**Kick-off: tracked scout robot for fire crews**

A city fire department wants a radio-controlled tracked robot that goes into a building ahead of the crew. It sends back pictures, heat images and gas readings. It carries no hose. We expect to build five a year.

**What it must do**
- Climb straight building stairs, nose first: risers up to 160 mm, treads of 280 mm or more.
- Drive at 0.3 m/s or faster on the level.
- Run for one hour on a charge, at an average draw of 200 W.
- Carry 2 kg of loose kit on its deck.
- Be driven by a gloved firefighter who steers speed and direction and nothing else.
- Cut its drive within half a second of losing the radio link, and hold still on a stair.

**Limits**
- It rides in a vehicle locker 950 mm long, 650 mm wide and 300 mm high, with its aerials off.
- Mass up to 35 kg without the deck load. Two people carry it, one on each side, but one hand may briefly hold it all.
- It works in rain, hose spray, grit and smoke. Immersion, flames and explosive atmospheres are outside its duty.

**What it must take**
- The department's own four-gas detector: 26 x 58 x 94 mm, with a belt clip 3 mm thick on one broad face and a USB port. Crews take it out without tools and test it with gas in place.
- The battery must also change without tools, with the robot standing on its tracks.

**Cost and making**
This is a premium product. Reliability and repair in our own workshop come before price, but five a year must carry any tooling.

We have the usual special-vehicle workshop: machining, fabrication, painting, wiring and assembly. Our suppliers cover castings, mouldings, gears, grinding, printed parts, rubber, composites, circuit boards and catalogue drive parts.

---

## What the stairs ask

A 160 mm riser on a 280 mm tread slopes at 29.7°, with nosings 322 mm apart. I take 31 kg for the robot and 2 kg on deck, so 33 × 9.81 = 324 N. Along the stair that is 324 × sin 29.7° = 161 N.

The other load cases:
- **Turning on the spot.** With 652 mm on the floor and friction of 1.0, the scrub moment is 324 × 0.652 / 4 = 53 N m. Tracks 312 mm apart need 169 N each.
- **Hitting a step.** The climbing gear takes the tracks' push as a blow.
- **Carrying.** One grip takes 325 N, upright or with the robot hanging on its side.
- **Loose kit.** On the stair, 2 kg pulls 19.6 × sin 29.7° = 9.7 N down the deck and presses on it with 17 N. At a friction of 0.2, wet paint holds just 3.4 N of that. So an elastic net lies over the deck, hooked on four knobs at the cover's sides. Its corner cords, at 15 N each, rise some 27° to kit 80 mm high and 100 mm wide, and press it down with 4 × 15 × sin 27° = 27 N. Friction under the kit and under the net then holds 0.2 × (17 + 27 + 27) = 14 N.

## Getting the nose over a riser

| Choice | Taken | Alternative | Why it loses |
|---|---|---|---|
| Climbing | four free-swinging sub-crawlers on the main pulley axes | one long pair of tracks | a front axle 55 mm up meets a 160 mm riser flat on |
| Moving the arms | the running belt climbs the riser and lifts the arm | powered arms | another axis to steer, and two more sealed drives |
| Motors | lengthwise inside each main belt | across the middle | end to end, two 181 mm motors need 362 mm of the 220 mm there; one behind the other, they take the battery's bay |
| Belts | toothed polyurethane with cleats, stock lengths | moulded rubber track | two moulds for 30 belts a year |

The stock belts set the geometry. Eighty teeth of 12.7 mm on two 24-tooth pulleys give 355.6 mm between axes, longer than the nosing pitch. Fifty-four teeth on 24 and 36 teeth give arms of 150.4 mm. With the arms level, the flat run is 652 mm, just over two nosing pitches (645 mm).

## Where the arms must stop

- **Front, 43° up.** The tip axle stands 55 + 150.4 × sin 52.3° = 174 mm high. The belt's cleats still stand about 7 mm ahead of the bumper's lower edge, so they touch the step first.
- **Rear, 10° up.** The rear arms prop the tail. I estimate that the centre of mass then crosses edges of about 186 mm.
- **Both, 15° down.** The tips then sink at most 150.4 × (sin 9.3° + sin 5.7°) = 39 mm below the line of the nosings, and their axles stay above it.

At peak drive, if they don't slip, the tracks push 2 × 20 / 0.0485 = 825 N. At the tip axle, 119 mm above the pivot, that is 98 N m. I size the stops for 125 N m to leave something for the blow. Whether that is enough must be worked out from the speed, the moving masses and the pads' give.

One 15 mm shaft of 42CrMo4 joins the left and right arms of each end, so one lever, one pair of polyurethane pads and one angle sensor serve both. The lever meets a pad 50 mm from the axis, so the pad takes 125 / 0.05 = 2.5 kN. Two stop plates ride on the lever itself and keep that force between them. Their tongues take the torque to the frame, with 125 / 0.142 = 880 N there and as much at the shaft's bearings. If one arm takes the whole blow, the shaft sees about 240 MPa in shear at its keyways, an estimate still to be tested. Four 5 mm dowels on a 39 mm circle then press the 3 mm arm plate with at most 6,410 / (4 × 5 × 3) = 107 MPa.

## Three belts from one motor

The belt leaves 85 mm of height inside its guide ridge and 80 mm between the frame plates. A 42 mm gearmotor fits there. Mitre gears turn its drive sideways, and spur gears of 28, 19 and 33 teeth take it to the front hollow shaft. Three small gears keep the case 24.5 mm off the ground. The hollow shaft turns the main pulley and the arm's pulley, and the main belt drives the rear shaft. The swing shafts pass through the hollow ones.

| Per track | Needed | Available |
|---|---|---|
| Stair, both tracks pulling | 80 N × 0.0485 = 3.9 N m | 11 N m rated |
| Turning, friction 1.0 | 169 N × 0.0485 = 8.2 N m | 11 N m rated, 20 peak |
| Holding on the stair | 3.9 N m | brake 0.4 × 95.5 = 38 N m before losses |
| Speed | 0.3 m/s | 72.5 rpm × 0.305 m = 0.37 m/s |

At peak, the pinion carries 20 × 28 / 33 = 17 N m, or 808 N at its teeth. In the 19-tooth gear that bends a tooth with about 808 / (1.5 × 16 × 0.31) = 109 MPa, modest for 42CrMo4. The pressure on its flanks, which often governs in tempered steel, is still to be calculated. The driving mitre has its own 6906 bearing, so most of the tooth force passes the gearhead by.

The arms have no motor and no brake. The ground moves them.

## Pieces and processes for five a year

No piece can pay for a mould or a casting pattern.

| Family | Material | Process | What it asks of the shape |
|---|---|---|---|
| Frame, arm and stop plates | 6061, 3 to 6 mm | laser; seats bored, dowels reamed | flat outlines |
| Motor brackets, bridges, hoods, gear cases | 6061 | milled | open pockets, generous corners |
| Pulleys | 6061, hard anodised | turned, drilled or milled, hobbed | a dish from each side |
| Hollow shafts, stop levers | 7075 | turned; milled | keyways |
| Swing shafts, arm flanges, spur gears | 42CrMo4 | turned, milled; hobbed | tempered bar |
| Tray, nose, cover, belly pan | 5052, 1.5 and 2 mm | laser, brake | bend reliefs, sealed later |
| Bumper, carrying frames | S355, 2 and 4 mm | laser, brake | inside bend radii equal to the thickness |
| Slide rails and shoes | HDPE | milled | plain profiles |
| Door, guard, grips, battery dock | PA12 | nylon powder printing | main walls of 2 mm and up |
| Seals | foam, NBR, EPDM | cut from sheet | flat shapes |

Belts, gearmotors, mitre gears, bearings, cameras, computer, radio, motor driver, battery and deck net are bought. So is the operator's control, which isn't in the model yet.

## Dry above, draining below

The lower bay is open and drains. Gears, motor ends and battery have their own covers. The upper body is sealed with foam at its seams, and its floor takes the heat of computer, radio and driver; how warm they get is to be measured.

The gas detector needs outside air, so it stands in a drained corner bay behind a sealed partition. Its door opens by hand against a magnet. A small port, shut by a screw, admits test gas.

Motor, encoder, angle-sensor and floor-lamp cables plug into seven sealed sockets under the floor. The battery's leads come up a chimney and part at two plug pairs. No wire enters an arm.

The stop button opens the supply of both motor relays and both brakes. The controller does the same after 300 ms without radio.

## Building and repairing it

1. Join the inner plates with the cross members.
2. Build each track on its inner plate, then close it with the outer plate.
3. Fit the gear cases, the open arms, the battery tube and dock.
4. Bolt up the stops, pass the swing shafts through and close the arms.
5. Tension the belts, fit the tray, plug in the leads and close the belly pan.
6. Fit nose, cover, deck net and carrying frames, then the battery.

The tray lifts off without unsoldering. A main belt costs more work: the arms and the outer plate come off first.

## Check against the brief

| Target | Verdict |
|---|---|
| Locker 950 × 650 × 300 mm | met: 824 long with arms straight and belts at full take-up, 553 over the hub bolts, 269 to the dome |
| 35 kg | met by estimate: about 31 kg, above my own budget of 27.5 |
| Stairs, 160 mm risers | on 280 mm treads, geometry and torque suffice: tip axle at 174 mm, 11 N m against 3.9; to be tested. Above 317 mm the main belt no longer spans two nosings, and how the robot then tips from step to step is to be worked out |
| 0.3 m/s | met: 0.37 |
| One hour at 200 W | met by a new, warm pack: 25.9 V × 10 Ah = 259 Wh. Age and cold can use up the spare 59 Wh, so tests must set when a pack is replaced |
| 2 kg on deck | met by estimate for tall kit, not for flat: on a stair, the elastic net holds kit 80 mm high with 14 N against 9.7. Kit 40 mm high it presses with 15 N at most, and friction then holds just 0.2 × (17 + 15 + 15) = 9.4 N, too little. The 1.5 mm cover sags under 2 mm from the kit alone, and under 2 × 47 / 20 = 4.7 mm with the net's 27 N, over 20 mm clear of the gear below. Before release, the net needs stronger cords or the deck a non-slip mat. Whether the net's meshes catch such flat kit, and jolts on the stair, are to be tested |
| Speed and direction only | met on the robot: the arms need no control; the operator is to hold a wireless-LAN control with a screen and one sprung stick, forward and back for speed, sideways for direction; its use in gloves is to be tested |
| Drive cut in 0.5 s | set to 0.3 s; to be tested |
| Holding on a stair | brakes suffice: 38 N m against 3.9; grip on wet nosings to be tested |
| Pictures, heat, gas | met: driving, dome, rear, side and thermal cameras, and the detector |
| Rain, spray, grit, smoke | to be tested |
| Detector and battery without tools | met: magnetic catch, thumb screws; the test-gas port takes a screwdriver, and whether the detector reads the gas correctly in its vented bay is to be tested |
| Carrying by two, or one hand | strength met: 325 N gives about 190 MPa in the S355 frame, which yields at 355; room and comfort for gloved hands, which lift on the steel lip under the grip, to be tested |
| Premium price | not costed; no moulds or dies |

Known weak spots:
- It climbs stairs forwards only, because the rear arms stop at 10°.
- A first step above about 189 mm is climbed by friction alone, so only when dry.
- The frame plates stand just 11 mm above the floor, close beside the belts.
- The 12 mm cross shaft takes bending and torsion together at its mitre keyway. Its endurance is to be calculated with that notch, then tested; if stainless 303 falls short, the shaft must be of 42CrMo4.

design.py (build123d, millimetres) builds the pieces and their assembly, and ends with product, the parts list, where each made piece names the folder of its shop programs. Its other words: bodies: what moves as one, the first standing still; joins: how the copies of a body hold; joints: a tree, each at 0 in the pose drawn; stops: copies that meet at the end of a range; couples: gears, screws, belts and cables; rolls: how it runs on the floor; order: each copy with the way it comes from, and how far; show: about six seconds of the product at work; along: threaded on before the wire is fixed; carries: the load of its use; yearly: how many are made in a year; spec: the ratings, loads, sizes and flows of such a product; drives: what moves each axis; tools: tool points with their payload; harnesses: wires and cables with their ends, holds and runs, cut to length; tolerances: datums, sizes and fits that matter, by piece. Part 1 of 5:

FILE: design.py
"""Tracked fire-service scout robot: two driven main tracks and four passive sub-crawlers. The front looks along -y, +x is its left."""

import math

from build123d import *


# Belts ISO 5296 section H; heights count from the pitch line
PITCH = 12.7
SMALL_TEETH, TIP_TEETH, ARM_BELT_TEETH, MAIN_BELT_TEETH = 24, 36, 54, 80
SMALL_R, TIP_R = (teeth * PITCH / math.tau for teeth in (SMALL_TEETH, TIP_TEETH))
BELT_BACK, BELT_LAND, BELT_TOOTH, GROOVE_FLOOR = 1.5, -0.7, -3, -3.3
CLEAT_W, CLEAT_TOP = 9, 6.5
ARM_BELT_W = 50.8
MAIN_BELT_W = 76.2
RIDGE_W, RIDGE_H = 6, 6  # guide ridge inside each belt
PULLEY_RIM, SPOKE_W = 2.5, 4  # metal under the grooves
HOB_MODULE, GROOVE_W = 4, 4.6  # a 20 degree gear hob generates grooves near those of ISO 5294

# Axes
AXIS_Z = SMALL_R + CLEAT_TOP
AXIS_Y = (MAIN_BELT_TEETH - SMALL_TEETH) * PITCH / 4
ARM_L = 150.4
ARM_LEVEL = math.degrees(math.asin((TIP_R - SMALL_R) / ARM_L))
ARM_LIFT = 4
ARM_RISE = ARM_LEVEL + ARM_LIFT
# from level: the front belts meet a step ahead of the bumper, the rear ones prop the tail, and neither pair drops between two stair nosings
FRONT_UP, REAR_UP, SWING_DOWN = 43, 10, 15
TAKE_UP = 3  # tensioning travel each way
SMALL_STEP = 360 / SMALL_TEETH
KEY_ANGLE = 90 + SMALL_STEP / 2
ARM_BELT_PHASE = 1.5 * PITCH + math.radians(SMALL_STEP - ARM_RISE) * SMALL_R

# Track frames, across from the centre line
FRAME_T, INNER_X, TRACK_GAP = 6, 110, 80
GAP_X = INNER_X + FRAME_T
OUTER_X = GAP_X + TRACK_GAP
SIDE_X = OUTER_X + FRAME_T
TRACK_X = GAP_X + TRACK_GAP / 2
FRAME_R = 44
HOUSING_D, SPIGOT_D, FLANGE_T = 80, 53, 6
HOUSING_SCREWS = [(u, v) for u in (-10, 10) for v in (-34.5, 34.5)]
MAIN_BEARING, SWING_BEARING, TIP_BEARING, CROSS_BEARING = (30, 47, 9), (15, 24, 5), (12, 28, 8), (12, 24, 6)  # 6906, 6802, 6001, F6901
SEAT_GRIP, SHAFT_GRIP = 0.01, 0.01  # a bearing's interference in its seat (M7) and on the cross shaft (k6)
SHAFT_SLIP = 0.02  # the cross shaft's outer journal (f6): its bearing slides off with the outer plate when a belt is changed
LEAD_IN = 0.6  # at the mouth of each milled seat
SLOT_WASHER_D, SLOT_WASHER_T, SLOT_BOLT_L = 12, 1, 14  # ISO 10673 type L, captive on the bolts of the sliding housings
RING_L, MAIN_PULLEY_W, MAIN_HUB, END_PLAY = 4, 78, 22, 0.2
BRACKET_T, BRACKET_H, BRACKET_SCREW, BRACKET_WALL, RECESS_D = 20, 56, 19, 4, 43.5
BRIDGE_T, BRIDGE_Y, BRIDGE_TOP = 10, 55, 39
DOWEL_D, DOWEL_L = 5, 14
MOTOR_D, MOTOR_SEAL_D, MOTOR_SEAL_W, MOTOR_SEAL_STOP = 40, 47, 4, 43
HOOD_R, HOOD_LOBE, HOOD_WALL, HOOD_DEPTH, HOOD_FOOT, HOOD_SCREWS = 22, 9.5, 2, 62, 4, ((34.5, 0), (29, 116), (29, -116))
GLAND_R, GLAND_ANGLE, GLAND_THREAD, GLAND_GRIP = 33, 35, 12, 14  # from the motor's axis, to each side of the upright; M12 x 1.5, EN 62444
BLOCK_Y, BLOCK_W, BLOCK_L, BLOCK_SCREW, BLOCK_LUG, JACK_L = 117, 10, 37, 14, 11, 50
RAIL_L, RAIL_W, RAIL_H, RAIL_Z, RAIL_SCREWS = 240, 20, 15, 17.5, (-85, 0, 85)
LEAD_Y, LEAD_Z, LEAD_SLOT, LEAD_HOLE = -3, 84, 7, 20
MOTOR_CABLE_D, ENCODER_CABLE_D, USB_CABLE_D = 6.4, 4, 3

# Drive train
SPUR_MODULE, PINION_TEETH, TRANSFER_TEETH, WHEEL_TEETH, GEAR_L, BACKLASH = 1.5, 28, 19, 33, 16, 0.12  # three small gears keep the case off the ground
TRANSFER_CENTRES = SPUR_MODULE * (TRANSFER_TEETH + WHEEL_TEETH) / 2
NEEDLE_BEARING, CUP_OVERSIZE, PIN_L, PIN_SEAT = (10, 14, 15), 0.03, 35, 10.03  # HK1015; its drawn cup takes its size from the seat
GEAR_CENTRES = TRANSFER_CENTRES + SPUR_MODULE * (PINION_TEETH + TRANSFER_TEETH) / 2
CROSS_Y, CROSS_SEAT = GEAR_CENTRES - AXIS_Y, CROSS_BEARING[1] - SEAT_GRIP
GEAR_X = INNER_X - 1 - GEAR_L
MITRE_TEETH, MITRE_R, MITRE_MOUNT, MITRE_L, MITRE_HUB = 20, 20, 37, 22, 13
MOTOR_X, CROSS_RING_L, BEARING_LIP = 155, 2.4, 1.5
MOTOR_Y = CROSS_Y + MITRE_MOUNT - MITRE_HUB + BRACKET_T
BULKHEAD_YS = (MOTOR_Y - BRIDGE_T / 2, BRIDGE_Y)
GEARHEAD_L, MOTOR_L, BRAKE_L, ENCODER_L, GEARHEAD_PILOT, GEARHEAD_CIRCLE = 70, 71, 22, 18, 28, 35
CASE_R, CASE_PINION_R, CASE_WALL, CASE_DEPTH, CASE_BACK, CASE_BOSS, CASE_PIN, CASE_LUG = 27.5, 24, 3, 24, 2.5, 7, 5, 10
LIP_SEAL, LIP_SEAL_STOP, SEAL_CONE_L, SEAL_CONE_ANGLE = (30, 40, 5), 32, 3, 25  # DIN 3760, and the cone that leads its lip onto the drive shaft
GASKET_T, GASKET_SQUEEZED = 1, 0.85
GASKET_HOLE = 2.8  # closes round an M3 screw
CASE_SCREWS = [(-36.5, 0), *[(GEAR_CENTRES + 24, v) for v in (-23, 23)]]  # symmetric, since the case is turned over for the other track
GUARD_T, GUARD_R, GUARD_CORNER, GUARD_SCREW, GUARD_AT = 1, 22.3, 12, 14, 5
GUARD_FRONT = MOTOR_Y - CROSS_Y + GUARD_R + GUARD_T
CAP_W, CAP_H, CAP_SCREW = 22, 60, 22

# Sub-crawlers; u runs from the pivot to the tip, v across it
ARM_X, ARM_GAP, ARM_T = 233, 42, 3
ARM_IN, ARM_OUT = ARM_X - ARM_GAP / 2, ARM_X + ARM_GAP / 2
PLATE_PIVOT_R, PLATE_TIP_R, PLATE_TIP_U = 43.5, 66, 141
SCREW_V, DOUBLER_U, SPACER_U, YOKE_U, YOKE_END = 22, 31, 55, 108.5, 207.5
YOKE_T, YOKE_LEG, LUG_R, LUG_BORE, LUG_TAIL, PULL_L = 8, 5, 9, 12.2, 27, 40
SHOE_T, SHOE_GAP, SPACER_D, SPACER_END, DOUBLER_R = 10, 1.5, 13, 9, 41
PULLEY_W, PULLEY_HUB = 40, 22
HUB_D, HUB_SPIGOT, HUB_CIRCLE = 71, 5, 62
DISC_D, DISC_T, DISC_BAR, DISC_BAR_H, BOSS_D, BOSS_H, DISC_CIRCLE, DISC_SPIGOT = 50, 4, 16, 8, 26, 14, 39, 26
DISC_DOWEL_ANGLES, DISC_DOWEL_L = (75, 105, 255, 285), DISC_T + 2 * ARM_T  # the dowels carry the arm's torque, the screws only clamp
SWING_HALF = ARM_OUT + ARM_T + BOSS_H
WASHER_L, WASHER_W, WASHER_T, WASHER_BACK = 37, 24, 2, 4
SHAFT_END = ARM_X + PULLEY_HUB / 2 + 4
SWING_D = 14.95  # 14.99 with its 20 microns of nickel

# Centre frame and battery box
BEAM_W, BEAM_Y, BEAM_Z = 12, -142, 123
PAN_Z, PAN_T, PAN_FRONT, PAN_SCREW, RAMP_ANGLE, RAMP_L, RAMP_BEAM, RAMP_SCREW = 32, 2, -216, 90, 60, 74, 60, 55
SILL_Y, SILL_T, SILL_H, SILL_SCREW = 36, 10, 34, 10
SILL_Z = PAN_Z + SILL_H / 2
BATTERY, BATTERY_HANDLE, SOCKET, SOCKET_SCREW = (75, 45, 260), 20, (36, 12, 10), 25
SOCKET_NOSE, SOCKET_LEAD, SOCKET_FLOAT, SOCKET_FLANGE, SOCKET_BUSH_D, SOCKET_BUSH_L = 16, 1.5, 1, (62, 16, 2), 4.5, 3
BOX_W, BOX_H, BOX_WALL, BOX_CORNER, BOX_X, BOX_REAR = 80, 50, 2, 3, 25, 227
BOX_L, BOX_Z = BATTERY[2] + BATTERY_HANDLE, PAN_Z + SILL_H + BOX_H / 2
BOX_FRONT = BOX_REAR - BOX_L
DOCK_L, DOCK_WALL, DOCK_FACE, DOCK_SCREWS = 48, 4, 6, [(x, -37) for x in (-25, 25)]
CHIMNEY_AT, CHIMNEY, CHIMNEY_WALL, CHIMNEY_RISE, CHIMNEY_LEDGE = (41, -78), (44, 24), 2, 12, 5  # the dock's mouth stands above the tray's floor
HATCH_W, HATCH_H, HATCH_T, HATCH_SCREW, PAD_T, PAD_SQUEEZED = 114, 68, 3, 48.5, 3, 2
TRANSOM_Z = 111

# Swing stops, sized for 125 N m: the front arms' blow at the foot of a stair
CAGE_X, STOP_T, STOP_R, STOP_D, STOP_BUSH_D, TONGUE_H = -48, 4, 55, 30, 14, 14
LEVER_W, LEVER_T, LEVER_HUB, LEVER_ANGLE = 16, 36, 32, 110
LEVER_BEARING, LEVER_JOURNAL, BUSH_FLANGE, BUSH_GRIP = (25, 28, 5), 24.9, 1, 0.06
STOP_L = LEVER_T + 2 * (BUSH_FLANGE + END_PLAY)
LEVER_KEY = 45
KEY_SLIDE = LEVER_KEY + 2
STOP_LEAD = math.degrees(math.asin((STOP_D + LEVER_W) / 2 / STOP_R))
STOP_ANGLES = {limit: ARM_LEVEL + LEVER_ANGLE + limit + math.copysign(STOP_LEAD, limit) for limit in (-SWING_DOWN, REAR_UP, FRONT_UP)}
SENSOR_D, SENSOR_L, SENSOR_EAR, MOUNT_L = 38, 16, 24, 8

# Upper body
SHEET_T, TRAY_T, TRAY_BEND = 1.5, 2, 2
TRAY_Z, SKIRT_Z, BROW_Z, DECK_Z = 132, 135, 230, 255
FLOOR_Z = TRAY_Z + TRAY_T
HALF_W, FRONT_HALF, FRONT_Y, SEAM_Y, REAR_Y = 192, 146, -266, -104, 234
CORNER_Y = FRONT_Y + HALF_W - FRONT_HALF
NOSE_SLOPE = (DECK_Z - BROW_Z) / (SEAM_Y - FRONT_Y)
WALL_X, WALL_FRONT, WALL_REAR, WALL_Z = HALF_W - SHEET_T, FRONT_Y + SHEET_T, REAR_Y - SHEET_T, 174
TRAY_SCREWS = (-235, -115, 104, 215)
LIP_SCREWS = [(x, DECK_Z - 9.5) for x in (-135, 0, 135)]  # they prop the rear panel behind the stop button
SEAL_T, SEAM_GAP = 2, 1.4  # closed-cell foam, and the gap that it fills
COVER_Y = SEAM_Y + SEAM_GAP
TAB_FRONT, TAB_REAR, TAB_TOP = SEAM_Y - 8, SEAM_Y + 16, DECK_Z - 15  # the tray backs the seam between nose and cover
SKIRT_SEAL_T, SKIRT_SEAL_W, CORNER_SEAL_T, CORNER_SEAL_W, CORNER_SQUEEZE = 1.5, 10, 4, 5.3, 1.3
CORNER_PAD_W, CORNER_PAD_T, EDGE_SQUEEZE = 11, 8, 0.5
DOOR_X, DOOR_TOP_X, DOOR_Y, DOOR_STEP_Z, DOOR_KNEE_Y, DOOR_WALL = 162, 148, -125.5, 196, -204, 2.5
DOOR_SILL_Z = DOOR_STEP_Z - 7  # the upper part opens, above the sub-crawler
DOOR_FRONT_Y = FRONT_Y + DOOR_X - FRONT_HALF
FRONT_WALL_HALF, SIDE_WALL_Y, PARTITION_OFF, PARTITION_T = FRONT_HALF - 10, DOOR_Y + 4, 1.2, 3
DOOR_SWING = 135
HINGE_Z, HINGE_L, HINGE_LEAF, HINGE_R, HINGE_SCREWS = 211, 42, 13, 2.5, (8.5, 13)
CATCH_Z, CATCH_W, CATCH_H, CATCH_T, CATCH_SCREW = 213, 19, 26, 5, 7
BAND_Z, BAND_H, BAND_T, BAND_SCREW_Z = 156, 24, 2, 165
FRONT_SCREWS = [(s * x, z) for s in (-1, 1) for x, z in ((41, BAND_SCREW_Z), (96, BAND_SCREW_Z), (20, 212))]
SIDE_SCREWS = (-114, -99, 102, 200)  # all clear of the carrying frame
STRIPE_Z, STRIPE_H, STRIPE_T = 137, 13, 0.5
LAMP_X, LAMP_Z, BEZEL_D, BEZEL_H, BEZEL_CIRCLE = 119, 201, 41, 7, 35
EYE_Y, EYE_Z, EYE_D, EYE_H, EYE_SCREW = 200, 197, 30, 4, 11.5
WINDOW_GAP = 0.2  # behind each window, which is bedded in its bezel with clear silicone
THERMAL_X, THERMAL_Z, THERMAL_SLOT, THERMAL_LENS = -56, 196, (52, 14), 9
SPEAKER_X, SPEAKER_Z, SPEAKER_CONE, BROW_SCREW = 68, 184, 28, (68, 213)
MIC_X, MIC_Y, MIC_SLOT = -13, -158, (58, 9)
DOME_X, DOME_Y, DOME_D, DOME_BASE, DOME_NECK, DOME_CIRCLE, DOME_SCREW_ANGLE = -128, -176, 47, 4, 51, 84, 35
DOME_FLANGE, DOME_BOSS, DOME_THREAD, DOME_BACK = 98, 7, 7.5, 10.5  # under the roof
AERIAL_X, AERIAL_Z, AERIAL_LEAN = (-101, -76), 215, (-9, 0)
AERIAL_L = 170
NET_XS, NET_YS, NET_CORD = (-150, -90, -30, 30, 90, 150), (-60, -5, 50, 105, 160), 4
KNOB_YS, KNOB_Z, KNOB_NECK, KNOB_STUD = (NET_YS[0], NET_YS[-1]), 236, 8, 8  # DIN 464 M4, on the cover's sides, so that the net's pull can't lift its loops off
BUMPER_Y, BUMPER_HALF, BUMPER_WING, BUMPER_Z, BUMPER_H, BUMPER_T = -300, 110, 28, 102, 26, 2
BUMPER_SCREWS, WEB_W, WEB_END = [(124, -250), (124, -228)], 16, -259
APRON_HALF, APRON_Z, SPOT_X, SPOT_Z, CLIP_X = 106, 100, 82, 119, 21
APRON_SCREW = (60, -248)

# Carrying frames
CARRIER_T, CARRIER_Y, CARRIER_W, CARRIER_TOP, CARRIER_FOOT, CARRIER_SCREWS = 10, 82, 20, 181, 68, (76, 91)
HANDLE_T, HANDLE_BEND = 4, 4  # steel, since the loaded robot may hang on its side from one frame
HANDLE_HALF, HANDLE_BAR, HANDLE_LEAN, HANDLE_LEG, HANDLE_LIP = 96, 26, 10, 86, 12
HANDLE_SCREW_Z, HANDLE_SCREWS, BUFFER_AT = 172, (-80, -40, 40, 80), 44
GRIP_L, GRIP_D, GRIP_SCREW = 140, 20, 50

# Equipment on the tray
EAR_T = 4
BOARD_AT, BOARD_W, BOARD_L, BOARD_T, STANDOFF_L = (135, 15), 90, 160, 1.6, 10
BOARD_HOLES = [(x, y) for x in (-40, 40) for y in (-75, 0, 75)]
COMPUTER_AT, COMPUTER = (-134, -40), (90, 120, 45)
RADIO_AT, RADIO = (-134, 150), (64, 60, 24)
DRIVER_AT, DRIVER = (0, 180), (74, 52, 20)
IMU_AT, IMU = (0, -102), (30, 30, 16)
DETECTOR_AT, DETECTOR, DETECTOR_PORT_Z = (166, -183), (26, 58, 94), 220
BELT_CLIP, POCKET_H, POCKET_WALL, POCKET_PLAY = (3, 20, 60), 45, 3.2, 0.3
GUARD_SCREWS = [(166, -222), (183, -138)]
CAMERA, THERMAL, SPEAKER = (26, 26, 18), (20, 52, 18), (34, 34, 14)
CAMERA_Z, CAMERA_HOLE, CAMERA_SEAL_D, NOSE_TIE = 192, 15, 24, (0, -212)
DETECTOR_LEAD_Y, DETECTOR_LEAD_Z, DETECTOR_LEAD_HOLE = -137, 170, 16
PANEL_Z, STOP_X, SWITCH_X, CHARGE_X = 210, 135, 85, 45
M12_SOCKET, M8_SOCKET = (16, 1.5, 10, 19, 3, 12, 7), (8, 0.5, 7, 11, 2, 8, 5)  # IEC 61076-2-111 and -104: fixing thread, pitch, length; flats, thickness; nose, its reach
TRAY_SOCKETS = {  # all leads from the wet bay plug in here, from below
    "left motor": ("Motor socket", M12_SOCKET, (82, 112)), "right motor": ("Motor socket", M12_SOCKET, (-82, 112)),
    "left encoder": ("Encoder socket", M8_SOCKET, (78, 66)), "right encoder": ("Encoder socket", M8_SOCKET, (-78, 66)),
    "front sensor": ("Sensor socket", M8_SOCKET, (62, -120)), "rear sensor": ("Sensor socket", M8_SOCKET, (-38, 60)), "floor lamps": ("Lamp socket", M8_SOCKET, (0, -190)),
}
DRAINS, DRAIN_HOLE = [(-85, -228), (85, 208)], 8

CLINCH = {3: (4.2, 6.3, 1.5), 4: (5.4, 7.9, 2)}  # self-clinching nuts: hole, body, height
THREAD_PITCH = {3: 0.5, 4: 0.7, 5: 0.8, 6: 1, 8: 1.25, GLAND_THREAD: 1.5}
KEYS = {12: (4, 4, 2.5, 1.8), 15: (5, 5, 3, 2.3), 30: (8, 7, 4, 3.3)}  # DIN 6885 by shaft: width, height, depth in shaft, depth in hub
CIRCLIPS = {12: (11.5, 1.1, 1), 30: (28.6, 1.6, 1.5)}  # DIN 471 by shaft: groove diameter, groove width, thickness
X, Y, Z = Vector(1, 0, 0), Vector(0, 1, 0), Vector(0, 0, 1)
ON = (Align.CENTER, Align.CENTER, Align.MIN)
CORNER = (Align.MIN, Align.MIN)
SIDES = (1, -1)
TIES = {  # cable tie mounts on the tray: x, y and the way of the bundle
    "left track": (80, 166, Y), "right track": (-80, 166, Y), "left brake": (76, 36, Y), "right brake": (-60, 36, Y), "motor supply": (112, 150, Y), "stop": (135, 125, Y),
    "left camera": (20, 138, X), "rear cameras": (-100, 100, Y), "computer 1": (45, -32, X), "computer 2": (-40, -32, X), "radio": (-153, 80, Y),
    "rear sensor": (-6, 22, X), "brake crossing": (8, -52, X), "battery 1": (48, 4, Y), "battery 2": (48, 88, Y), "charging 1": (24, 4, Y), "charging 2": (24, 88, Y),
    "lamps": (112, -135, Y), "floor lamps 1": (50, -200, X), "floor lamps 2": (134, -105, Y), "detector": (24, -168, X), "front camera": (-55, -192, X),
    "thermal camera": (-108, -205, X), "speaker": (0, -145, X),
}


# ---- Features that many pieces share


def polar(radius, angle):
    return radius * math.cos(math.radians(angle)), radius * math.sin(math.radians(angle))


def circle_of(diameter, count, start=45):
    return [polar(diameter / 2, start + k * 360 / count) for k in range(count)]


def facing(point, way, across=None):
    """The place at a point whose z runs along way, and whose x along across."""
    return Plane(origin=point, x_dir=across, z_dir=way).location


def outline(*points, mode=Mode.ADD):
    turn = sum(a[0] * b[1] - a[1] * b[0] for a, b in zip(points, points[1:] + points[:1]))
    return Polygon(*(points if turn > 0 else points[::-1]), align=None, mode=mode)


def punch(diameter, points):
    with Locations(*points):
        Circle(diameter / 2, mode=Mode.SUBTRACT)


def slots(travel, width, points, turn=0):
    with Locations(*points):
        SlotCenterToCenter(travel, width, rotation=turn, mode=Mode.SUBTRACT)


def window(x0, y0, x1, y1, radius):
    with Locations(((x0 + x1) / 2, (y0 + y1) / 2)):
        RectangleRounded(abs(x1 - x0), abs(y1 - y0), radius, mode=Mode.SUBTRACT)


def drill(diameter, depth, way, points):
    with Locations(*[facing(point, way) for point in points]):
        Cylinder(diameter / 2, depth, align=ON, mode=Mode.SUBTRACT)


def tap(size, depth, way, points):
    """Blind threads, drilled three pitches deeper."""
    drill(size, depth, way, points)
    drill(size - THREAD_PITCH[size], depth + 3 * THREAD_PITCH[size], way, points)


def lead_in(diameter, way, points):
    """Chamfers the mouths of holes that run in along way."""
    with Locations(*[facing(point, way) for point in points]):
        Cone(diameter / 2 + LEAD_IN, diameter / 2 - LEAD_IN, 2 * LEAD_IN, align=ON, mode=Mode.SUBTRACT)


def lead_in_both_faces(seats, low, high):
    for diameter, points in seats.items():
        for z, way in ((low, Z), (high, -Z)):
            lead_in(diameter, way, [Vector(point) + Z * z for point in points])


def stepped(outside, inside=None, edge=0.5):
    """Half section (r, z) of a turned piece from z, diameter, z, diameter ... z; all outer corners but those of circlip grooves are chamfered."""
    stairs = lambda row: [(row[k] / 2, row[k + j]) for k in range(1, len(row), 2) for j in (-1, 1)]
    corners = [Vector(p) for p in stairs(outside) + stairs(inside or (outside[0], 0, outside[-1]))[::-1]]
    points = []
    for a, b, c in zip(corners[-1:] + corners, corners, corners[1:] + corners[:1]):
        if b.X > 0 and (b - a).cross(c - b).Z > 0 and min((b - a).length, (c - b).length) > 0.9:
            points += [b + (a - b).normalized() * edge, b + (c - b).normalized() * edge]
        else:
            points.append(b)
    return [(p.X, p.Y) for p in points]


def turned(profile, mode=Mode.ADD):
    with BuildSketch(Plane.XZ) as half:
        outline(*profile)
    revolve(half.sketch, Axis.Z, mode=mode)


def hub_keyway(shaft, count=1):
    width, _, _, depth = KEYS[shaft]
    with PolarLocations(0, count):
        Box(shaft / 2 + depth, width, 200, align=(Align.MIN, Align.CENTER, Align.CENTER), mode=Mode.SUBTRACT)


def shaft_keyways(shaft, keys, side=1):
    width, _, depth, _ = KEYS[shaft]
    with BuildSketch(Plane.YZ.offset(side * (shaft / 2 - depth))) as seats:
        for middle, length in keys:
            with Locations((0, middle)):
                SlotOverall(length, width, rotation=90)
    extrude(seats.sketch, amount=side * (depth + 1), mode=Mode.SUBTRACT)


def bend(a, b, inward, angle, thickness, radius=None):
    """Bends the sheet along a-b on its outer face toward inward. Gives the outer plane of the flange: x along the bend, y away from it, z into the sheet."""
    a, b, radius = Vector(a), Vector(b), radius or thickness
    along = (b - a).normalized()
    axis = Axis(a + inward * (radius + thickness), along)
    with BuildSketch(Plane(a, x_dir=along, z_dir=along.cross(inward))) as edge:
        Rectangle((b - a).length, thickness, align=CORNER)
    revolve(edge.sketch, axis, angle)
    turned_in = inward.rotate(Axis((0, 0, 0), along), angle)
    return Plane(axis.position - turned_in * (radius + thickness), x_dir=along, z_dir=turned_in)


def flange(a, b, inward, angle, thickness, length, radius=None):
    plane = bend(a, b, inward, angle, thickness, radius)
    with BuildSketch(plane) as leg:
        Rectangle((Vector(b) - Vector(a)).length, length, align=CORNER)
    extrude(leg.sketch, amount=thickness)
    return plane


def on(plane, x, y, z=0):
    return plane.from_local_coords((x, y, z))


def seen(plane, points):
    return [tuple(plane.to_local_coords(Vector(point)))[:2] for point in points]


# ---- Belts and pulleys


def belt_outline(centres, near, far, mode=Mode.ADD):
    wrap = 90 + math.degrees(math.asin((far - near) / centres))
    (u0, v0), (u1, v1) = polar(near, wrap), polar(far, wrap)
    with BuildLine() as loop:
        ThreePointArc((centres + u1, -v1), (centres + far, 0), (centres + u1, v1))
        Line((centres + u1, v1), (u0, v0))
        ThreePointArc((u0, v0), (-near, 0), (u0, -v0))
        Line((u0, -v0), (centres + u1, -v1))
    make_face(loop.edges(), mode=mode)


def belt_station(centres, far, run):
    """The place on the pitch line at a run from the far end; its x points outward."""
    slope = math.asin((far - SMALL_R) / centres)
    wrap, straight = math.pi / 2 + slope, centres * math.cos(slope)
    half = wrap * far + straight + (math.pi - wrap) * SMALL_R
    run = (run + half) % (2 * half) - half
    side, past = math.copysign(1, run), abs(run) - wrap * far
    share = min(max(past / straight, 0), 1)
    angle = math.degrees(wrap + min(past, 0) / far + max(past - straight, 0) / SMALL_R)
    u, v = polar(far + (SMALL_R - far) * share, angle)
    return Location((centres * (1 - share) + u, side * v), side * angle)


def cleated_belt(centres, far, teeth, width, phase, cleat_every):
    stations = [belt_station(centres, far, phase + k * PITCH) for k in range(teeth)]
    with BuildPart() as belt:
        with BuildSketch():
            belt_outline(centres, SMALL_R + BELT_BACK, far + BELT_BACK)
            with Locations(*stations[::cleat_every]):
                RectangleRounded(2 * CLEAT_TOP, CLEAT_W, 3)
            belt_outline(centres, SMALL_R + BELT_LAND, far + BELT_LAND, Mode.SUBTRACT)
            with Locations(*stations):
                outline((0, -3.3), (0, 3.3), (BELT_TOOTH, 2.2), (BELT_TOOTH, -2.2))
        extrude(amount=width / 2, both=True)
        with BuildSketch():
            belt_outline(centres, SMALL_R, far)
            belt_outline(centres, SMALL_R - RIDGE_H, far - RIDGE_H, Mode.SUBTRACT)
        extrude(amount=RIDGE_W / 2, both=True)
    return belt.part


def make_arm_track_belt():
    return cleated_belt(ARM_L, TIP_R, ARM_BELT_TEETH, ARM_BELT_W, ARM_BELT_PHASE, 3)


def make_main_track_belt():
    return cleated_belt(2 * AXIS_Y, SMALL_R, MAIN_BELT_TEETH, MAIN_BELT_W, 2.5 * PITCH, 4)


def pulley_profile(pitch_r, width, hub, *bore):
    """Dished from both sides down to the hub's width."""
    rim, groove, dish = 2 * (pitch_r + BELT_LAND), RIDGE_W / 2 + 0.5, round(2 * (pitch_r + GROOVE_FLOOR - PULLEY_RIM), 1)
    return stepped((-width / 2, rim, -groove, 2 * (pitch_r - RIDGE_H - 0.8), groove, rim, width / 2), (-width / 2, dish, -hub / 2, *bore, hub / 2, dish, width / 2))


TIP_SEAT, TIP_BORE = PULLEY_HUB / 2 - TIP_BEARING[2], TIP_BEARING[1] - SEAT_GRIP
MAIN_PULLEY = pulley_profile(SMALL_R, MAIN_PULLEY_W, MAIN_HUB, 30)
ARM_PULLEY = pulley_profile(SMALL_R, PULLEY_W, PULLEY_HUB, 30)
TIP_PULLEY = pulley_profile(TIP_R, PULLEY_W, PULLEY_HUB, TIP_BORE, -TIP_SEAT, 24, TIP_SEAT, TIP_BORE)


def pulley_grooves(pitch_r, teeth):
    floor = pitch_r + GROOVE_FLOOR
    flank = [(floor - 0.03, GROOVE_W / 2 - 0.05), (floor + 0.25, 2.45), (floor + 1.1, 2.7), (floor + 2.8, 3.35)]
    with BuildSketch() as grooves:
        with PolarLocations(0, teeth):
            outline(*[(r, -w) for r, w in flank], *flank[::-1])
    extrude(grooves.sketch, amount=MAIN_PULLEY_W, both=True, mode=Mode.SUBTRACT)


def small_pulley(profile):
    with BuildPart() as pulley:
        turned(profile)
        pulley_grooves(SMALL_R, SMALL_TEETH)
        hub_keyway(30)
        with PolarLocations(30, 8, 22.5):
            Hole(9.25)
    return pulley.part


def make_main_pulley():  # its rim runs over the bearing housings
    return small_pulley(MAIN_PULLEY)


def make_arm_pulley():
    return small_pulley(ARM_PULLEY)


def make_tip_pulley():
    with BuildPart() as pulley:
        turned(TIP_PULLEY)
        pulley_grooves(TIP_R, TIP_TEETH)
        with BuildSketch() as windows:  # six spokes
            Circle(63.5)
            Circle(19, mode=Mode.SUBTRACT)
            with PolarLocations(0, 3, 30, 180):
                Rectangle(2 * TIP_R, SPOKE_W, mode=Mode.SUBTRACT)
            fillet(windows.vertices(), 6)
        extrude(amount=PULLEY_W, both=True, mode=Mode.SUBTRACT)
    return pulley.part


# ---- Track frames

RAMP_IN = Z.rotate(Axis.X, -RAMP_ANGLE)
RAMP = Plane(Vector(0, PAN_FRONT, PAN_Z + PAN_T) - RAMP_IN * 2 * PAN_T, x_dir=-X, z_dir=RAMP_IN)
BEAM_PLACES = [RAMP.location * Pos(0, RAMP_BEAM, PAN_T + BEAM_W / 2), Pos(0, BEAM_Y, BEAM_Z)]
FRAME_SCREWS = [(place.position.Y, place.position.Z) for place in BEAM_PLACES] + [
    (y, z + s * SILL_SCREW) for y, z in ((-SILL_Y, SILL_Z), (SILL_Y, SILL_Z), (BOX_REAR - SILL_T / 2, TRANSOM_Z)) for s in SIDES]
TRACK_DOWELS, SILL_DOWELS = [(y, AXIS_Z) for y in BULKHEAD_YS], [(s * SILL_Y, SILL_Z) for s in SIDES]
PIN_AT = (TRANSFER_CENTRES - AXIS_Y, AXIS_Z)
FRAME_SEATS = {SPIGOT_D: [(-AXIS_Y, AXIS_Z)], CROSS_SEAT: [(CROSS_Y, AXIS_Z)]}
INNER_REAMED, OUTER_REAMED = {DOWEL_D: TRACK_DOWELS + SILL_DOWELS, NEEDLE_BEARING[0]: [PIN_AT]}, {DOWEL_D: TRACK_DOWELS}


def frame_plate_holes(reamed):
    """What both plates of a track share; x is along the robot, y is the height."""
    for diameter, points in (FRAME_SEATS | reamed).items():
        punch(diameter, points)
    punch(4.5, [(u - AXIS_Y, AXIS_Z + v) for u, v in HOUSING_SCREWS])
    slots(2 * TAKE_UP, SPIGOT_D + 0.3, [(AXIS_Y, AXIS_Z)])
    slots(2 * TAKE_UP, 4.5, [(u + AXIS_Y, AXIS_Z + v) for u, v in HOUSING_SCREWS])
    punch(5.5, [(y, AXIS_Z + s * BRACKET_SCREW) for y in BULKHEAD_YS for s in SIDES])
    punch(4.5, [(BLOCK_Y, AXIS_Z + s * BLOCK_SCREW) for s in SIDES])
    punch(4, [(y, RAIL_Z) for y in RAIL_SCREWS])
    window(BLOCK_Y - 32, AXIS_Z - 12, BLOCK_Y - BLOCK_W / 2, AXIS_Z + 12, 4)  # for the spanners at the jack bolt and its lock nut
    slots(AXIS_Y - BLOCK_Y, BLOCK_LUG + 0.4, [((AXIS_Y + BLOCK_Y) / 2 - BLOCK_W, AXIS_Z)])  # the bolt lies in the plate, and bears on the housing's spigot


def make_inner_frame_plate():
    foot = AXIS_Z - FRAME_R
    with BuildPart() as plate:
        with BuildSketch() as blank:
            outline((-258, TRAY_Z), (-258, 100), (-236, 45), (-202, foot), (208, foot), (230, 36), (230, TRAY_Z))
            fillet(blank.vertices(), 6)
            frame_plate_holes(INNER_REAMED)
            punch(5.5, FRAME_SCREWS)
            punch(LEAD_HOLE, [(LEAD_Y, LEAD_Z)])
            slots(24, LEAD_SLOT, [(LEAD_Y - 12, LEAD_Z)])  # the gearmotor's plugs pass the window, and its cables slide in here
            punch(4, [(u - AXIS_Y, AXIS_Z + v) for u, v in CASE_SCREWS])
            for front, low, rear in ((-228, 100, -154), (-130, 100, -64), (-52, 74, LEAD_Y - 18), (LEAD_Y + 24, 88, 144)):
                window(front, low, rear, 118, 8)
        extrude(amount=FRAME_T)
        lead_in_both_faces(FRAME_SEATS | INNER_REAMED, 0, FRAME_T)
        tap(3, 8, -Y, [(y, TRAY_Z, FRAME_T / 2) for y in TRAY_SCREWS])
    return plate.part


def make_outer_frame_plate():
    with BuildPart() as plate:
        with BuildSketch():
            with Locations((0, AXIS_Z)):
                RectangleRounded(2 * (AXIS_Y + FRAME_R), 2 * FRAME_R, 36)
            frame_plate_holes(OUTER_REAMED)
            punch(4, [(CROSS_Y, AXIS_Z + s * CAP_SCREW) for s in SIDES])
            punch(5, [(s * CARRIER_Y, z) for s in SIDES for z in CARRIER_SCREWS])
            slots(32, 14, [(y, AXIS_Z) for y in (-40, -19, 2, 23)], 90)  # air for the motor
        extrude(amount=FRAME_T)
        lead_in_both_faces(FRAME_SEATS | OUTER_REAMED, 0, FRAME_T)
    return plate.part


def housing_profile(flange_d, spigot_l):
    return stepped((-spigot_l, SPIGOT_D - 0.04, 0, flange_d, FLANGE_T), (-spigot_l, 43, FLANGE_T - MAIN_BEARING[2], MAIN_BEARING[1] - SEAT_GRIP, FLANGE_T))


BEARING_HOUSING = housing_profile(HOUSING_D, FRAME_T)
ARM_HUB = housing_profile(HUB_D, HUB_SPIGOT)


def make_bearing_housing():
    with BuildPart() as housing:
        turned(BEARING_HOUSING)
        with Locations(*HOUSING_SCREWS):
            Hole(2)
    return housing.part


def end_holes(half, screw, z):
    """Two threads and a reamed dowel hole in each end of a cross member."""
    for s in SIDES:
        tap(5, 12, -s * X, [(s * half, k * screw, z) for k in SIDES])
        drill(DOWEL_D, DOWEL_L - FRAME_T + 1.5, -s * X, [(s * half, 0, z)])
        drill(DOWEL_D - 0.2, DOWEL_L - FRAME_T + 2, -s * X, [(s * half, 0, z)])


MOTOR_AT = Vector(MOTOR_X - TRACK_X, 0)


def make_motor_bracket():  # its own bearing carries the driving mitre gear, and spares the gearhead's
    with BuildPart() as bracket:
        with BuildSketch():
            RectangleRounded(TRACK_GAP, BRACKET_H, 2)
            punch(GEARHEAD_PILOT, [MOTOR_AT])
            punch(4.5, [MOTOR_AT + p for p in circle_of(GEARHEAD_CIRCLE, 4)])
        extrude(amount=BRACKET_T)
        drill(RECESS_D, BRACKET_T - BRACKET_WALL, -Z, [MOTOR_AT + Z * BRACKET_T])  # recess for the screw heads
        drill(MAIN_BEARING[1] - SEAT_GRIP, MAIN_BEARING[2], -Z, [MOTOR_AT + Z * BRACKET_T])
        lead_in(MAIN_BEARING[1] - SEAT_GRIP, -Z, [MOTOR_AT + Z * BRACKET_T])
        lead_in(GEARHEAD_PILOT, Z, [MOTOR_AT])
        end_holes(TRACK_GAP / 2, BRACKET_SCREW, BRIDGE_T / 2)
        for s in SIDES:
            tap(3, 6, -s * Y, [(k * GUARD_SCREW, s * BRACKET_H / 2, GUARD_AT) for k in SIDES])
    return bracket.part


def make_mitre_guard():  # keeps the belt's grit out of the greased mitre pair
    front, side, corner, back = GUARD_FRONT, TRACK_GAP / 2 - SEAM_GAP, GUARD_CORNER, 2 * GUARD_T * math.tan(math.radians(22.5))
    half = BRACKET_H / 2 + GUARD_T - corner - back
    with BuildPart() as guard:
        with BuildSketch(Plane.XY.offset(front)):
            Rectangle(2 * side, 2 * half)
        extrude(amount=-GUARD_T)
        for s in SIDES:
            slope = corner * math.sqrt(2) - 2 * back
            slant = flange((s * side, s * half, front), (-s * side, s * half, front), -Z, 45, GUARD_T, slope)
            flange(on(slant, 0, slope), on(slant, 2 * side, slope), slant.z_dir, 45, GUARD_T, front - corner - back)
            drill(3.4, GUARD_T, s * Y, [(k * GUARD_SCREW, s * BRACKET_H / 2, GUARD_AT) for k in SIDES])
    return guard.part


def make_guard_seal():  # on each frame plate, under the mitre guard's edge
    half, slant = BRACKET_H / 2 + GUARD_T, math.tan(math.radians(22.5))
    edge = lambda off: [(u, s * v) for s in SIDES for u, v in (
        (BRACKET_T, half + off), (GUARD_FRONT - GUARD_CORNER + off * slant, half + off), (GUARD_FRONT + off, half - GUARD_CORNER + off * slant))[::s]]
    with BuildPart() as seal:
        with BuildSketch():
            outline(*edge(0.8), *edge(-4.2)[::-1])
        extrude(amount=SEAL_T / 2, both=True)
    return seal.part


def make_frame_bridge():  # spaces the plates round the motor, and closes its hood; it is turned over for the other track, so each face has a seat for the seal
    half, side = BRACKET_H / 2, TRACK_GAP / 2
    with BuildPart() as bridge:
        with BuildSketch() as face:
            outline((-side, -half), (side, -half), (side, half), (side - 14, BRIDGE_TOP), (14 - side, BRIDGE_TOP), (-side, half))
            fillet(face.vertices(), 2)
            punch(MOTOR_SEAL_STOP, [MOTOR_AT])
            punch(GLAND_THREAD, [MOTOR_AT + polar(GLAND_R, 90 + s * GLAND_ANGLE) for s in SIDES])
            punch(3, [MOTOR_AT + polar(r, 90 + angle) for r, angle in HOOD_SCREWS])
        extrude(amount=BRIDGE_T)
        for z, way in ((0, Z), (BRIDGE_T, -Z)):
            drill(MOTOR_SEAL_D, MOTOR_SEAL_W, way, [MOTOR_AT + Z * z])
        lead_in_both_faces({MOTOR_SEAL_D: [MOTOR_AT]}, 0, BRIDGE_T)
        end_holes(side, BRACKET_SCREW, BRIDGE_T / 2)
    return bridge.part


def lugs(sketch, points, radius, hole):
    """Screw lugs, blended into an outline for the cutter."""
    before = sketch.face().outer_wire()
    with Locations(*points):
        Circle(radius)
    fillet([v for v in sketch.vertices() if before.distance_to(v) < 0.01 and any(abs(math.dist((v.X, v.Y), p) - radius) < 0.01 for p in points)], 6)
    punch(hole, points)


def hood_outline(round_motor, round_gland):
    """x points up, between the two glands."""
    with BuildSketch() as lobe:
        belt_outline(GLAND_R, HOOD_R + round_motor, HOOD_LOBE + round_gland)
    with BuildSketch() as lobes:
        with Locations(*[Rot(Z=s * GLAND_ANGLE) for s in SIDES]):
            add(lobe.sketch)
        fillet([v for v in lobes.vertices() if v.X > 0 and abs(v.Y) < 1], HOOD_LOBE + HOOD_WALL - round_gland)
    return lobes.sketch


def hood_foot():
    (u, v), rim = polar(GLAND_R, GLAND_ANGLE), 2.5
    top, *sides = (polar(*screw) for screw in HOOD_SCREWS)
    with BuildSketch() as foot:
        add(hood_outline(5, rim))
        Rectangle(u + HOOD_LOBE + rim, 2 * v, align=(Align.MIN, Align.CENTER))
        lugs(foot, sides, 4, 3.4)
        punch(3.4, [top])
        add(hood_outline(0, 0), mode=Mode.SUBTRACT)
    return foot.sketch


def make_motor_hood():  # keeps water off brushes, brake and encoder; the power leads run in one lobe, the encoder's screened cable in the other
    with BuildPart() as hood:
        extrude(hood_outline(HOOD_WALL, HOOD_WALL), amount=HOOD_DEPTH + HOOD_WALL)
        extrude(hood_foot(), amount=HOOD_FOOT)
        extrude(hood_outline(0, 0), amount=HOOD_DEPTH, mode=Mode.SUBTRACT)
    return hood.part


def make_hood_gasket():
    with BuildPart() as gasket:
        extrude(hood_foot(), amount=GASKET_T)
    return gasket.part


def make_tension_block():  # its lug stands in the frame plate
    with BuildPart() as block:
        with BuildSketch():
            Rectangle(BLOCK_L, FLANGE_T, align=(Align.CENTER, Align.MIN))
            Rectangle(BLOCK_LUG, FRAME_T / 2 + 5, align=(Align.CENTER, Align.MAX))
            punch(5, [(0, -FRAME_T / 2)])
        extrude(amount=BLOCK_W / 2, both=True)
        drill(4, FLANGE_T, Y, [(s * BLOCK_SCREW, 0, 0) for s in SIDES])
    return block.part


def make_slide_rail():
    with BuildPart() as rail:
        with BuildSketch():
            RectangleRounded(RAIL_L, RAIL_H, 6)
            punch(4.5, [(0, 0)])
            punch(5.3, [(y, 0) for y in RAIL_SCREWS if y])  # room to grow when warm
        extrude(amount=RAIL_W)
    return rail.part


def make_bearing_cap():
    with BuildPart() as cap:
        with BuildSketch():
            RectangleRounded(CAP_W, CAP_H, 2)
            Circle(CROSS_BEARING[1] / 2 + 2)
            punch(4.5, [(0, s * CAP_SCREW) for s in SIDES])
        extrude(amount=ARM_T)
    return cap.part


# ---- Shafts and gears; z of a shaft is the distance from the robot's centre line

INNER_BEARING_X = GAP_X + FLANGE_T - MAIN_BEARING[2]
OUTER_BEARING_X = OUTER_X - FLANGE_T
ARM_BEARING_X = ARM_IN + FLANGE_T - MAIN_BEARING[2]
ARM_CLIP_X = ARM_X + PULLEY_HUB / 2
DRIVE_START, IDLER_START = INNER_X - CASE_DEPTH - CASE_BOSS, INNER_BEARING_X - 6
IDLER_KEYS = [(TRACK_X, 20), (ARM_X, 20)]
DRIVE_KEYS = [(GEAR_X + GEAR_L / 2, 14), *IDLER_KEYS]
MITRE_X, JOURNAL_D = MOTOR_X + MITRE_MOUNT, CROSS_BEARING[0] + SHAFT_GRIP
CROSS_KEYS = [(GEAR_X + GEAR_L / 2, 14), (MITRE_X - MITRE_L / 2, 14)]
FLANGE_KEY = 2 * ARM_T + BOSS_H
END_KEYWAYS = [(s * (SWING_HALF + 1 - FLANGE_KEY / 2), FLANGE_KEY + 7.5) for s in SIDES]
SWING_KEYS = [END_KEYWAYS[1], (CAGE_X + KEY_SLIDE / 2, LEVER_KEY + KEY_SLIDE), END_KEYWAYS[0]]  # in opposite pairs, open at the ends; the lever's keys slide in along their seats


def hollow_shaft_profile(start, clip):
    groove, width, _ = CIRCLIPS[30]
    seat, depth = SWING_BEARING[1] - SEAT_GRIP, SWING_BEARING[2]
    return stepped((start, 30, clip - width, groove, clip, 30, ARM_CLIP_X, groove, ARM_CLIP_X + width, 30, SHAFT_END), (start, seat, start + depth, 19, SHAFT_END - depth, seat, SHAFT_END))


def sleeve(outside, bore, length):
    return stepped((0, outside, length), (0, bore, length), 0.3)


SEAL_CONE = [(LIP_SEAL[0] / 2 - SEAL_CONE_L * math.tan(math.radians(SEAL_CONE_ANGLE)), DRIVE_START), (LIP_SEAL[0] / 2, DRIVE_START + SEAL_CONE_L)]
DRIVE_SHAFT = SEAL_CONE + hollow_shaft_profile(DRIVE_START, GEAR_X)[2:]  # the gear case's seal runs on its plain end, and passes neither groove nor keyway
IDLER_SHAFT = hollow_shaft_profile(IDLER_START, INNER_BEARING_X)
CROSS_SHAFT = stepped((GEAR_X - 3.5, JOURNAL_D, GEAR_X - CIRCLIPS[12][1], CIRCLIPS[12][0], GEAR_X, JOURNAL_D, GAP_X + BEARING_LIP, 15, MITRE_X - MITRE_L, JOURNAL_D,
                       MITRE_X + CROSS_RING_L / 2, CROSS_BEARING[0] - SHAFT_SLIP, SIDE_X - BEARING_LIP), edge=0.4)
SHAFT_RING = sleeve(35, 30.1, RING_L)
SHAFT_SLEEVE = sleeve(35, 30.1, ARM_BEARING_X - OUTER_BEARING_X - MAIN_BEARING[2] - END_PLAY)
PULLEY_SLEEVE = sleeve(35, 30.1, (TRACK_GAP - MAIN_HUB - END_PLAY) / 2 - FLANGE_T)
CROSS_RING = sleeve(15.5, 12.1, CROSS_RING_L)


def keyed_shaft(profile, diameter, keys):
    with BuildPart() as shaft:
        turned(profile)
        shaft_keyways(diameter, keys)
    return shaft.part


def round_piece(profile):
    with BuildPart() as piece:
        turned(profile)
    return piece.part


def make_drive_shaft():
    return keyed_shaft(DRIVE_SHAFT, 30, DRIVE_KEYS)


def make_idler_shaft():
    return keyed_shaft(IDLER_SHAFT, 30, IDLER_KEYS)


def make_cross_shaft():
    return keyed_shaft(CROSS_SHAFT, 12, CROSS_KEYS)


def make_shaft_ring():
    return round_piece(SHAFT_RING)


def make_shaft_sleeve():
    return round_piece(SHAFT_SLEEVE)


def make_pulley_sleeve():
    return round_piece(PULLEY_SLEEVE)


def make_cross_ring():
    return round_piece(CROSS_RING)


SPUR_WHEEL = stepped((0, SPUR_MODULE * (WHEEL_TEETH + 2), GEAR_L), (0, 30, GEAR_L))
SPUR_PINION = stepped((0, SPUR_MODULE * (PINION_TEETH + 2), GEAR_L), (0, 12, GEAR_L))
TRANSFER_START, TRANSFER_END = INNER_X - GEAR_X - GASKET_SQUEEZED - CASE_DEPTH + END_PLAY, INNER_X - GEAR_X - END_PLAY
TRANSFER_GEAR = stepped((TRANSFER_START, 20, 0, SPUR_MODULE * (TRANSFER_TEETH + 2), GEAR_L, 20, TRANSFER_END), (TRANSFER_START, NEEDLE_BEARING[1] - SEAT_GRIP, TRANSFER_END))


def tooth_gaps(teeth):
    """Involute gaps, 20 degrees."""
    pitch_r = SPUR_MODULE * teeth / 2
    base = pitch_r * math.cos(math.radians(20))
    involute = lambda r: math.tan(math.acos(base / r)) - math.acos(base / r)
    half_gap = lambda r: math.degrees((math.pi * SPUR_MODULE / 2 + BACKLASH) / (2 * pitch_r) + involute(r) - involute(pitch_r))
    upper = [polar(r, half_gap(r)) for r in (base, pitch_r + 0.1 * SPUR_MODULE, pitch_r + 1.2 * SPUR_MODULE)]
    x, y = polar(pitch_r - 1.25 * SPUR_MODULE, half_gap(base))
    lower = [(u, -v) for u, v in upper]
    with BuildSketch() as gap:
        with BuildLine():
            ThreePointArc(*lower)
            Line(lower[2], upper[2])
            ThreePointArc(*upper[::-1])
            Polyline(upper[0], (x, y), (x, -y), lower[0])
        make_face()
    with BuildSketch() as gaps:
        with PolarLocations(0, teeth):
            add(gap.sketch)
    extrude(gaps.sketch, amount=GEAR_L, dir=Z, mode=Mode.SUBTRACT)


def make_spur_wheel():
    with BuildPart() as wheel:
        turned(SPUR_WHEEL)
        tooth_gaps(WHEEL_TEETH)
        hub_keyway(30)
    return wheel.part


def make_spur_pinion():
    with BuildPart() as pinion:
        turned(SPUR_PINION)
        tooth_gaps(PINION_TEETH)
        hub_keyway(12)
        with PolarLocations(12.7, 6, 30):
            Hole(3)
    return pinion.part


def make_transfer_gear():
    with BuildPart() as gear:
        turned(TRANSFER_GEAR)
        tooth_gaps(TRANSFER_TEETH)
    return gear.part


def case_outline(grow, mode=Mode.ADD):
    belt_outline(GEAR_CENTRES, CASE_R + grow, CASE_PINION_R + grow, mode)


def case_foot():
    with BuildSketch() as foot:
        case_outline(CASE_WALL)
        lugs(foot, CASE_SCREWS, 7.5, 4.5)
        case_outline(0, Mode.SUBTRACT)
    return foot.sketch


def make_gear_case():
    with BuildPart() as case:
        with BuildSketch():
            case_outline(CASE_WALL)
        extrude(amount=CASE_DEPTH + CASE_BACK)
        extrude(case_foot(), amount=CASE_LUG)
        with BuildSketch():
            belt_outline(TRANSFER_CENTRES, LIP_SEAL[1] / 2 + 4, 9)
        extrude(amount=CASE_DEPTH + CASE_BOSS)
        with BuildSketch():
            case_outline(0)
        extrude(amount=CASE_DEPTH, mode=Mode.SUBTRACT)
        Hole(LIP_SEAL_STOP / 2)
        drill(LIP_SEAL[1], LIP_SEAL[2], Z, [(0, 0, CASE_DEPTH)])  # seat of the lip seal, DIN 3760 30 x 40 x 5
        lead_in(LIP_SEAL[1], Z, [(0, 0, CASE_DEPTH)])
        drill(PIN_SEAT, CASE_PIN, Z, [(TRANSFER_CENTRES, 0, CASE_DEPTH)])  # the transfer gear's pin is borne here too
        lead_in(PIN_SEAT, Z, [(TRANSFER_CENTRES, 0, CASE_DEPTH)])
    return case.part


def make_case_gasket():
    with BuildPart() as gasket:
        extrude(case_foot(), amount=GASKET_T)
    return gasket.part


# ---- Sub-crawlers

DISC_DOWELS = [polar(DISC_CIRCLE / 2, angle) for angle in DISC_DOWEL_ANGLES]


def pair_at(*places):
    return [(u, s * SCREW_V) for u in places for s in SIDES]

def arm_plate_blank():
    belt_outline(PLATE_TIP_U, PLATE_PIVOT_R, PLATE_TIP_R)
    slots(2 * TAKE_UP + 6, 6.5, [(ARM_L + 3, 0)])
    punch(4.5, pair_at(SPACER_U, YOKE_U))


def make_outer_arm_plate():
    with BuildPart() as plate:
        with BuildSketch():
            arm_plate_blank()
            punch(DISC_SPIGOT + 0.3, [(0, 0)])
            punch(4.5, circle_of(DISC_CIRCLE, 4))
            punch(DOWEL_D, DISC_DOWELS)
            punch(3.4, pair_at(DOUBLER_U))
        extrude(amount=ARM_T)
    return plate.part


def make_inner_arm_plate():
    with BuildPart() as plate:
        with BuildSketch():
            arm_plate_blank()
            punch(SPIGOT_D + 0.3, [(0, 0)])
            punch(4.5, circle_of(HUB_CIRCLE, 4))
        extrude(amount=ARM_T)
    return plate.part


def make_arm_doubler():  # spreads the flange's torque into the outer plate, inside the pulley's rim
    with BuildPart() as doubler:
        with BuildSketch():
            with Locations((DOUBLER_R - SCREW_V, 0)):
                RectangleRounded(2 * DOUBLER_R, 2 * SCREW_V + 12, 7)
            Circle(DOUBLER_R, mode=Mode.INTERSECT)
            punch(DISC_SPIGOT + 0.3, [(0, 0)])
            punch(4.5, circle_of(DISC_CIRCLE, 4))
            punch(DOWEL_D, DISC_DOWELS)
            punch(3, pair_at(DOUBLER_U))
        extrude(amount=ARM_T)
    return doubler.part


def make_arm_hub():
    with BuildPart() as hub:
        turned(ARM_HUB)
        with Locations(*circle_of(HUB_CIRCLE, 4)):
            Hole(2)
    return hub.part


ARM_SPACER = stepped((0, SPACER_END, SHOE_T, SPACER_D, ARM_GAP - SHOE_T, SPACER_END, ARM_GAP), edge=0.3)


def make_arm_spacer():
    with BuildPart() as spacer:
        turned(ARM_SPACER)
        tap(4, 12, Z, [(0, 0, 0)])
        tap(4, 12, -Z, [(0, 0, ARM_GAP)])
    return spacer.part


def make_slide_shoe():  # backs both runs of the belt between the pulleys, and keeps its teeth off the plates
    with BuildPart() as shoe:
        with BuildSketch() as shape:
            belt_outline(ARM_L, SMALL_R + GROOVE_FLOOR, TIP_R + GROOVE_FLOOR)
            punch(2 * (SMALL_R + BELT_LAND + SHOE_GAP), [(0, 0)])
            slots(2 * TAKE_UP, 2 * (TIP_R + BELT_LAND + SHOE_GAP), [(ARM_L, 0)])
            fillet(shape.vertices(), 1.5)
            punch(SPACER_END + 0.1, pair_at(SPACER_U))
            punch(12, [(SPACER_U + 9, s * 39) for s in SIDES])
        extrude(amount=SHOE_T)
    return shoe.part


def make_tension_yoke():  # lies in the tip pulley's dish; the head of its bolt stands clear of the plate's tip, for a spanner from the side
    half, nose = YOKE_LEG / 2, 10
    with BuildPart() as yoke:
        with BuildSketch() as shape:
            outline(*[(u, s * v) for s in SIDES for u, v in ((YOKE_END, nose), (YOKE_U, SCREW_V + half), (YOKE_U, SCREW_V - half), (YOKE_END - YOKE_T, nose + 1 - YOKE_LEG))[::s]])
            fillet([v for v in shape.vertices() if v.X > ARM_L], 3)
            with Locations(*pair_at(YOKE_U)):
                Circle(YOKE_LEG)
            punch(4, pair_at(YOKE_U))
        extrude(amount=YOKE_T)
        drill(4.5, YOKE_T, -X, [(YOKE_END, 0, YOKE_T / 2)])
    return yoke.part


def make_axle_lug():  # the yoke's bolt draws the tip axle by it
    with BuildPart() as lug:
        with BuildSketch():
            Circle(LUG_R)
            Rectangle(LUG_TAIL, YOKE_T, align=(Align.MIN, Align.CENTER))
            punch(LUG_BORE, [(0, 0)])
        extrude(amount=YOKE_T)
        tap(4, 15, -X, [(LUG_TAIL, 0, YOKE_T / 2)])
    return lug.part


ARM_FLANGE = stepped((-2 * ARM_T, DISC_SPIGOT, 0, DISC_D, DISC_BAR_H, BOSS_D, BOSS_H), (-2 * ARM_T, 15, BOSS_H))


def make_arm_flange():
    with BuildPart() as cap:
        turned(ARM_FLANGE)
        with BuildSketch(Plane.XY.offset(DISC_T)) as cheeks:
            Circle(DISC_D)
            Rectangle(3 * DISC_D, DISC_BAR, mode=Mode.SUBTRACT)
            Circle(BOSS_D / 2, mode=Mode.SUBTRACT)
            fillet([v for v in cheeks.vertices() if math.hypot(v.X, v.Y) < BOSS_D], 5.5)
        extrude(amount=BOSS_H, mode=Mode.SUBTRACT)
        hub_keyway(15, 2)
        with Locations(*circle_of(DISC_CIRCLE, 4)):
            Hole(2)
        with Locations(*DISC_DOWELS):
            Hole(DOWEL_D / 2)
        drill(4, BOSS_D / 2, Y, [(0, 0, DISC_BAR_H)])  # set screw
    return cap.part


STUD_L = 11
AXLE_HALF = (PULLEY_HUB / 2, CIRCLIPS[12][0], PULLEY_HUB / 2 + CIRCLIPS[12][1], 12, ARM_GAP / 2, 4.7, ARM_GAP / 2 + 2.5, 6, ARM_GAP / 2 + STUD_L)
TIP_AXLE = stepped((*[size if k % 2 else -size for k, size in enumerate(AXLE_HALF[::-1])], 12, *AXLE_HALF))


def make_tip_axle():  # M6 at both ends
    return round_piece(TIP_AXLE)


def make_axle_plate():
    with BuildPart() as plate:
        with BuildSketch():
            with Locations((-WASHER_BACK, 0)):
                RectangleRounded(WASHER_L, WASHER_W, 9)
            slots(7, 6.5, [(3.5, 0)])
        extrude(amount=WASHER_T)
    return plate.part


SWING_SHAFT = stepped((-SWING_HALF, SWING_D, SWING_HALF), edge=0.8)


def make_swing_shaft():  # ground bar
    with BuildPart() as shaft:
        turned(SWING_SHAFT)
        for s in SIDES:
            shaft_keyways(15, SWING_KEYS, s)
            tap(6, 13, -s * Z, [(0, 0, s * SWING_HALF)])
    return shaft.part


# ---- Centre frame and swing stops


def make_cross_beam():
    with BuildPart() as beam:
        Box(2 * INNER_X, BEAM_W, BEAM_W)
        for s in SIDES:
            tap(5, 12, -s * X, [(s * INNER_X, 0, 0)])
            drill(4, BEAM_W, Z, [(s * RAMP_SCREW, 0, -BEAM_W / 2)])
    return beam.part


def make_cross_sill():
    half = STOP_L / 2 + STOP_T + 3.5
    with BuildPart() as sill:
        with BuildSketch():
            RectangleRounded(2 * INNER_X, SILL_H, 1)
            window(CAGE_X - half, -TONGUE_H / 2 - 0.1, CAGE_X + half, TONGUE_H / 2 + 0.1, 3)  # the stop plates' tongues slide here when the belts are tensioned
            for left, right in ((BOX_X - 18, BOX_X + 18), (BOX_X + 32, PAN_SCREW - 7)):
                window(left, -9, right, 9, 5)
            punch(4, [(BOX_X + x, BOX_Z + z - SILL_Z) for x, z in DOCK_SCREWS])
        extrude(amount=SILL_T)
        end_holes(INNER_X, SILL_SCREW, SILL_T / 2)
        tap(4, 10, Y, [(s * PAN_SCREW, -SILL_H / 2, SILL_T / 2) for s in SIDES])
    return sill.part
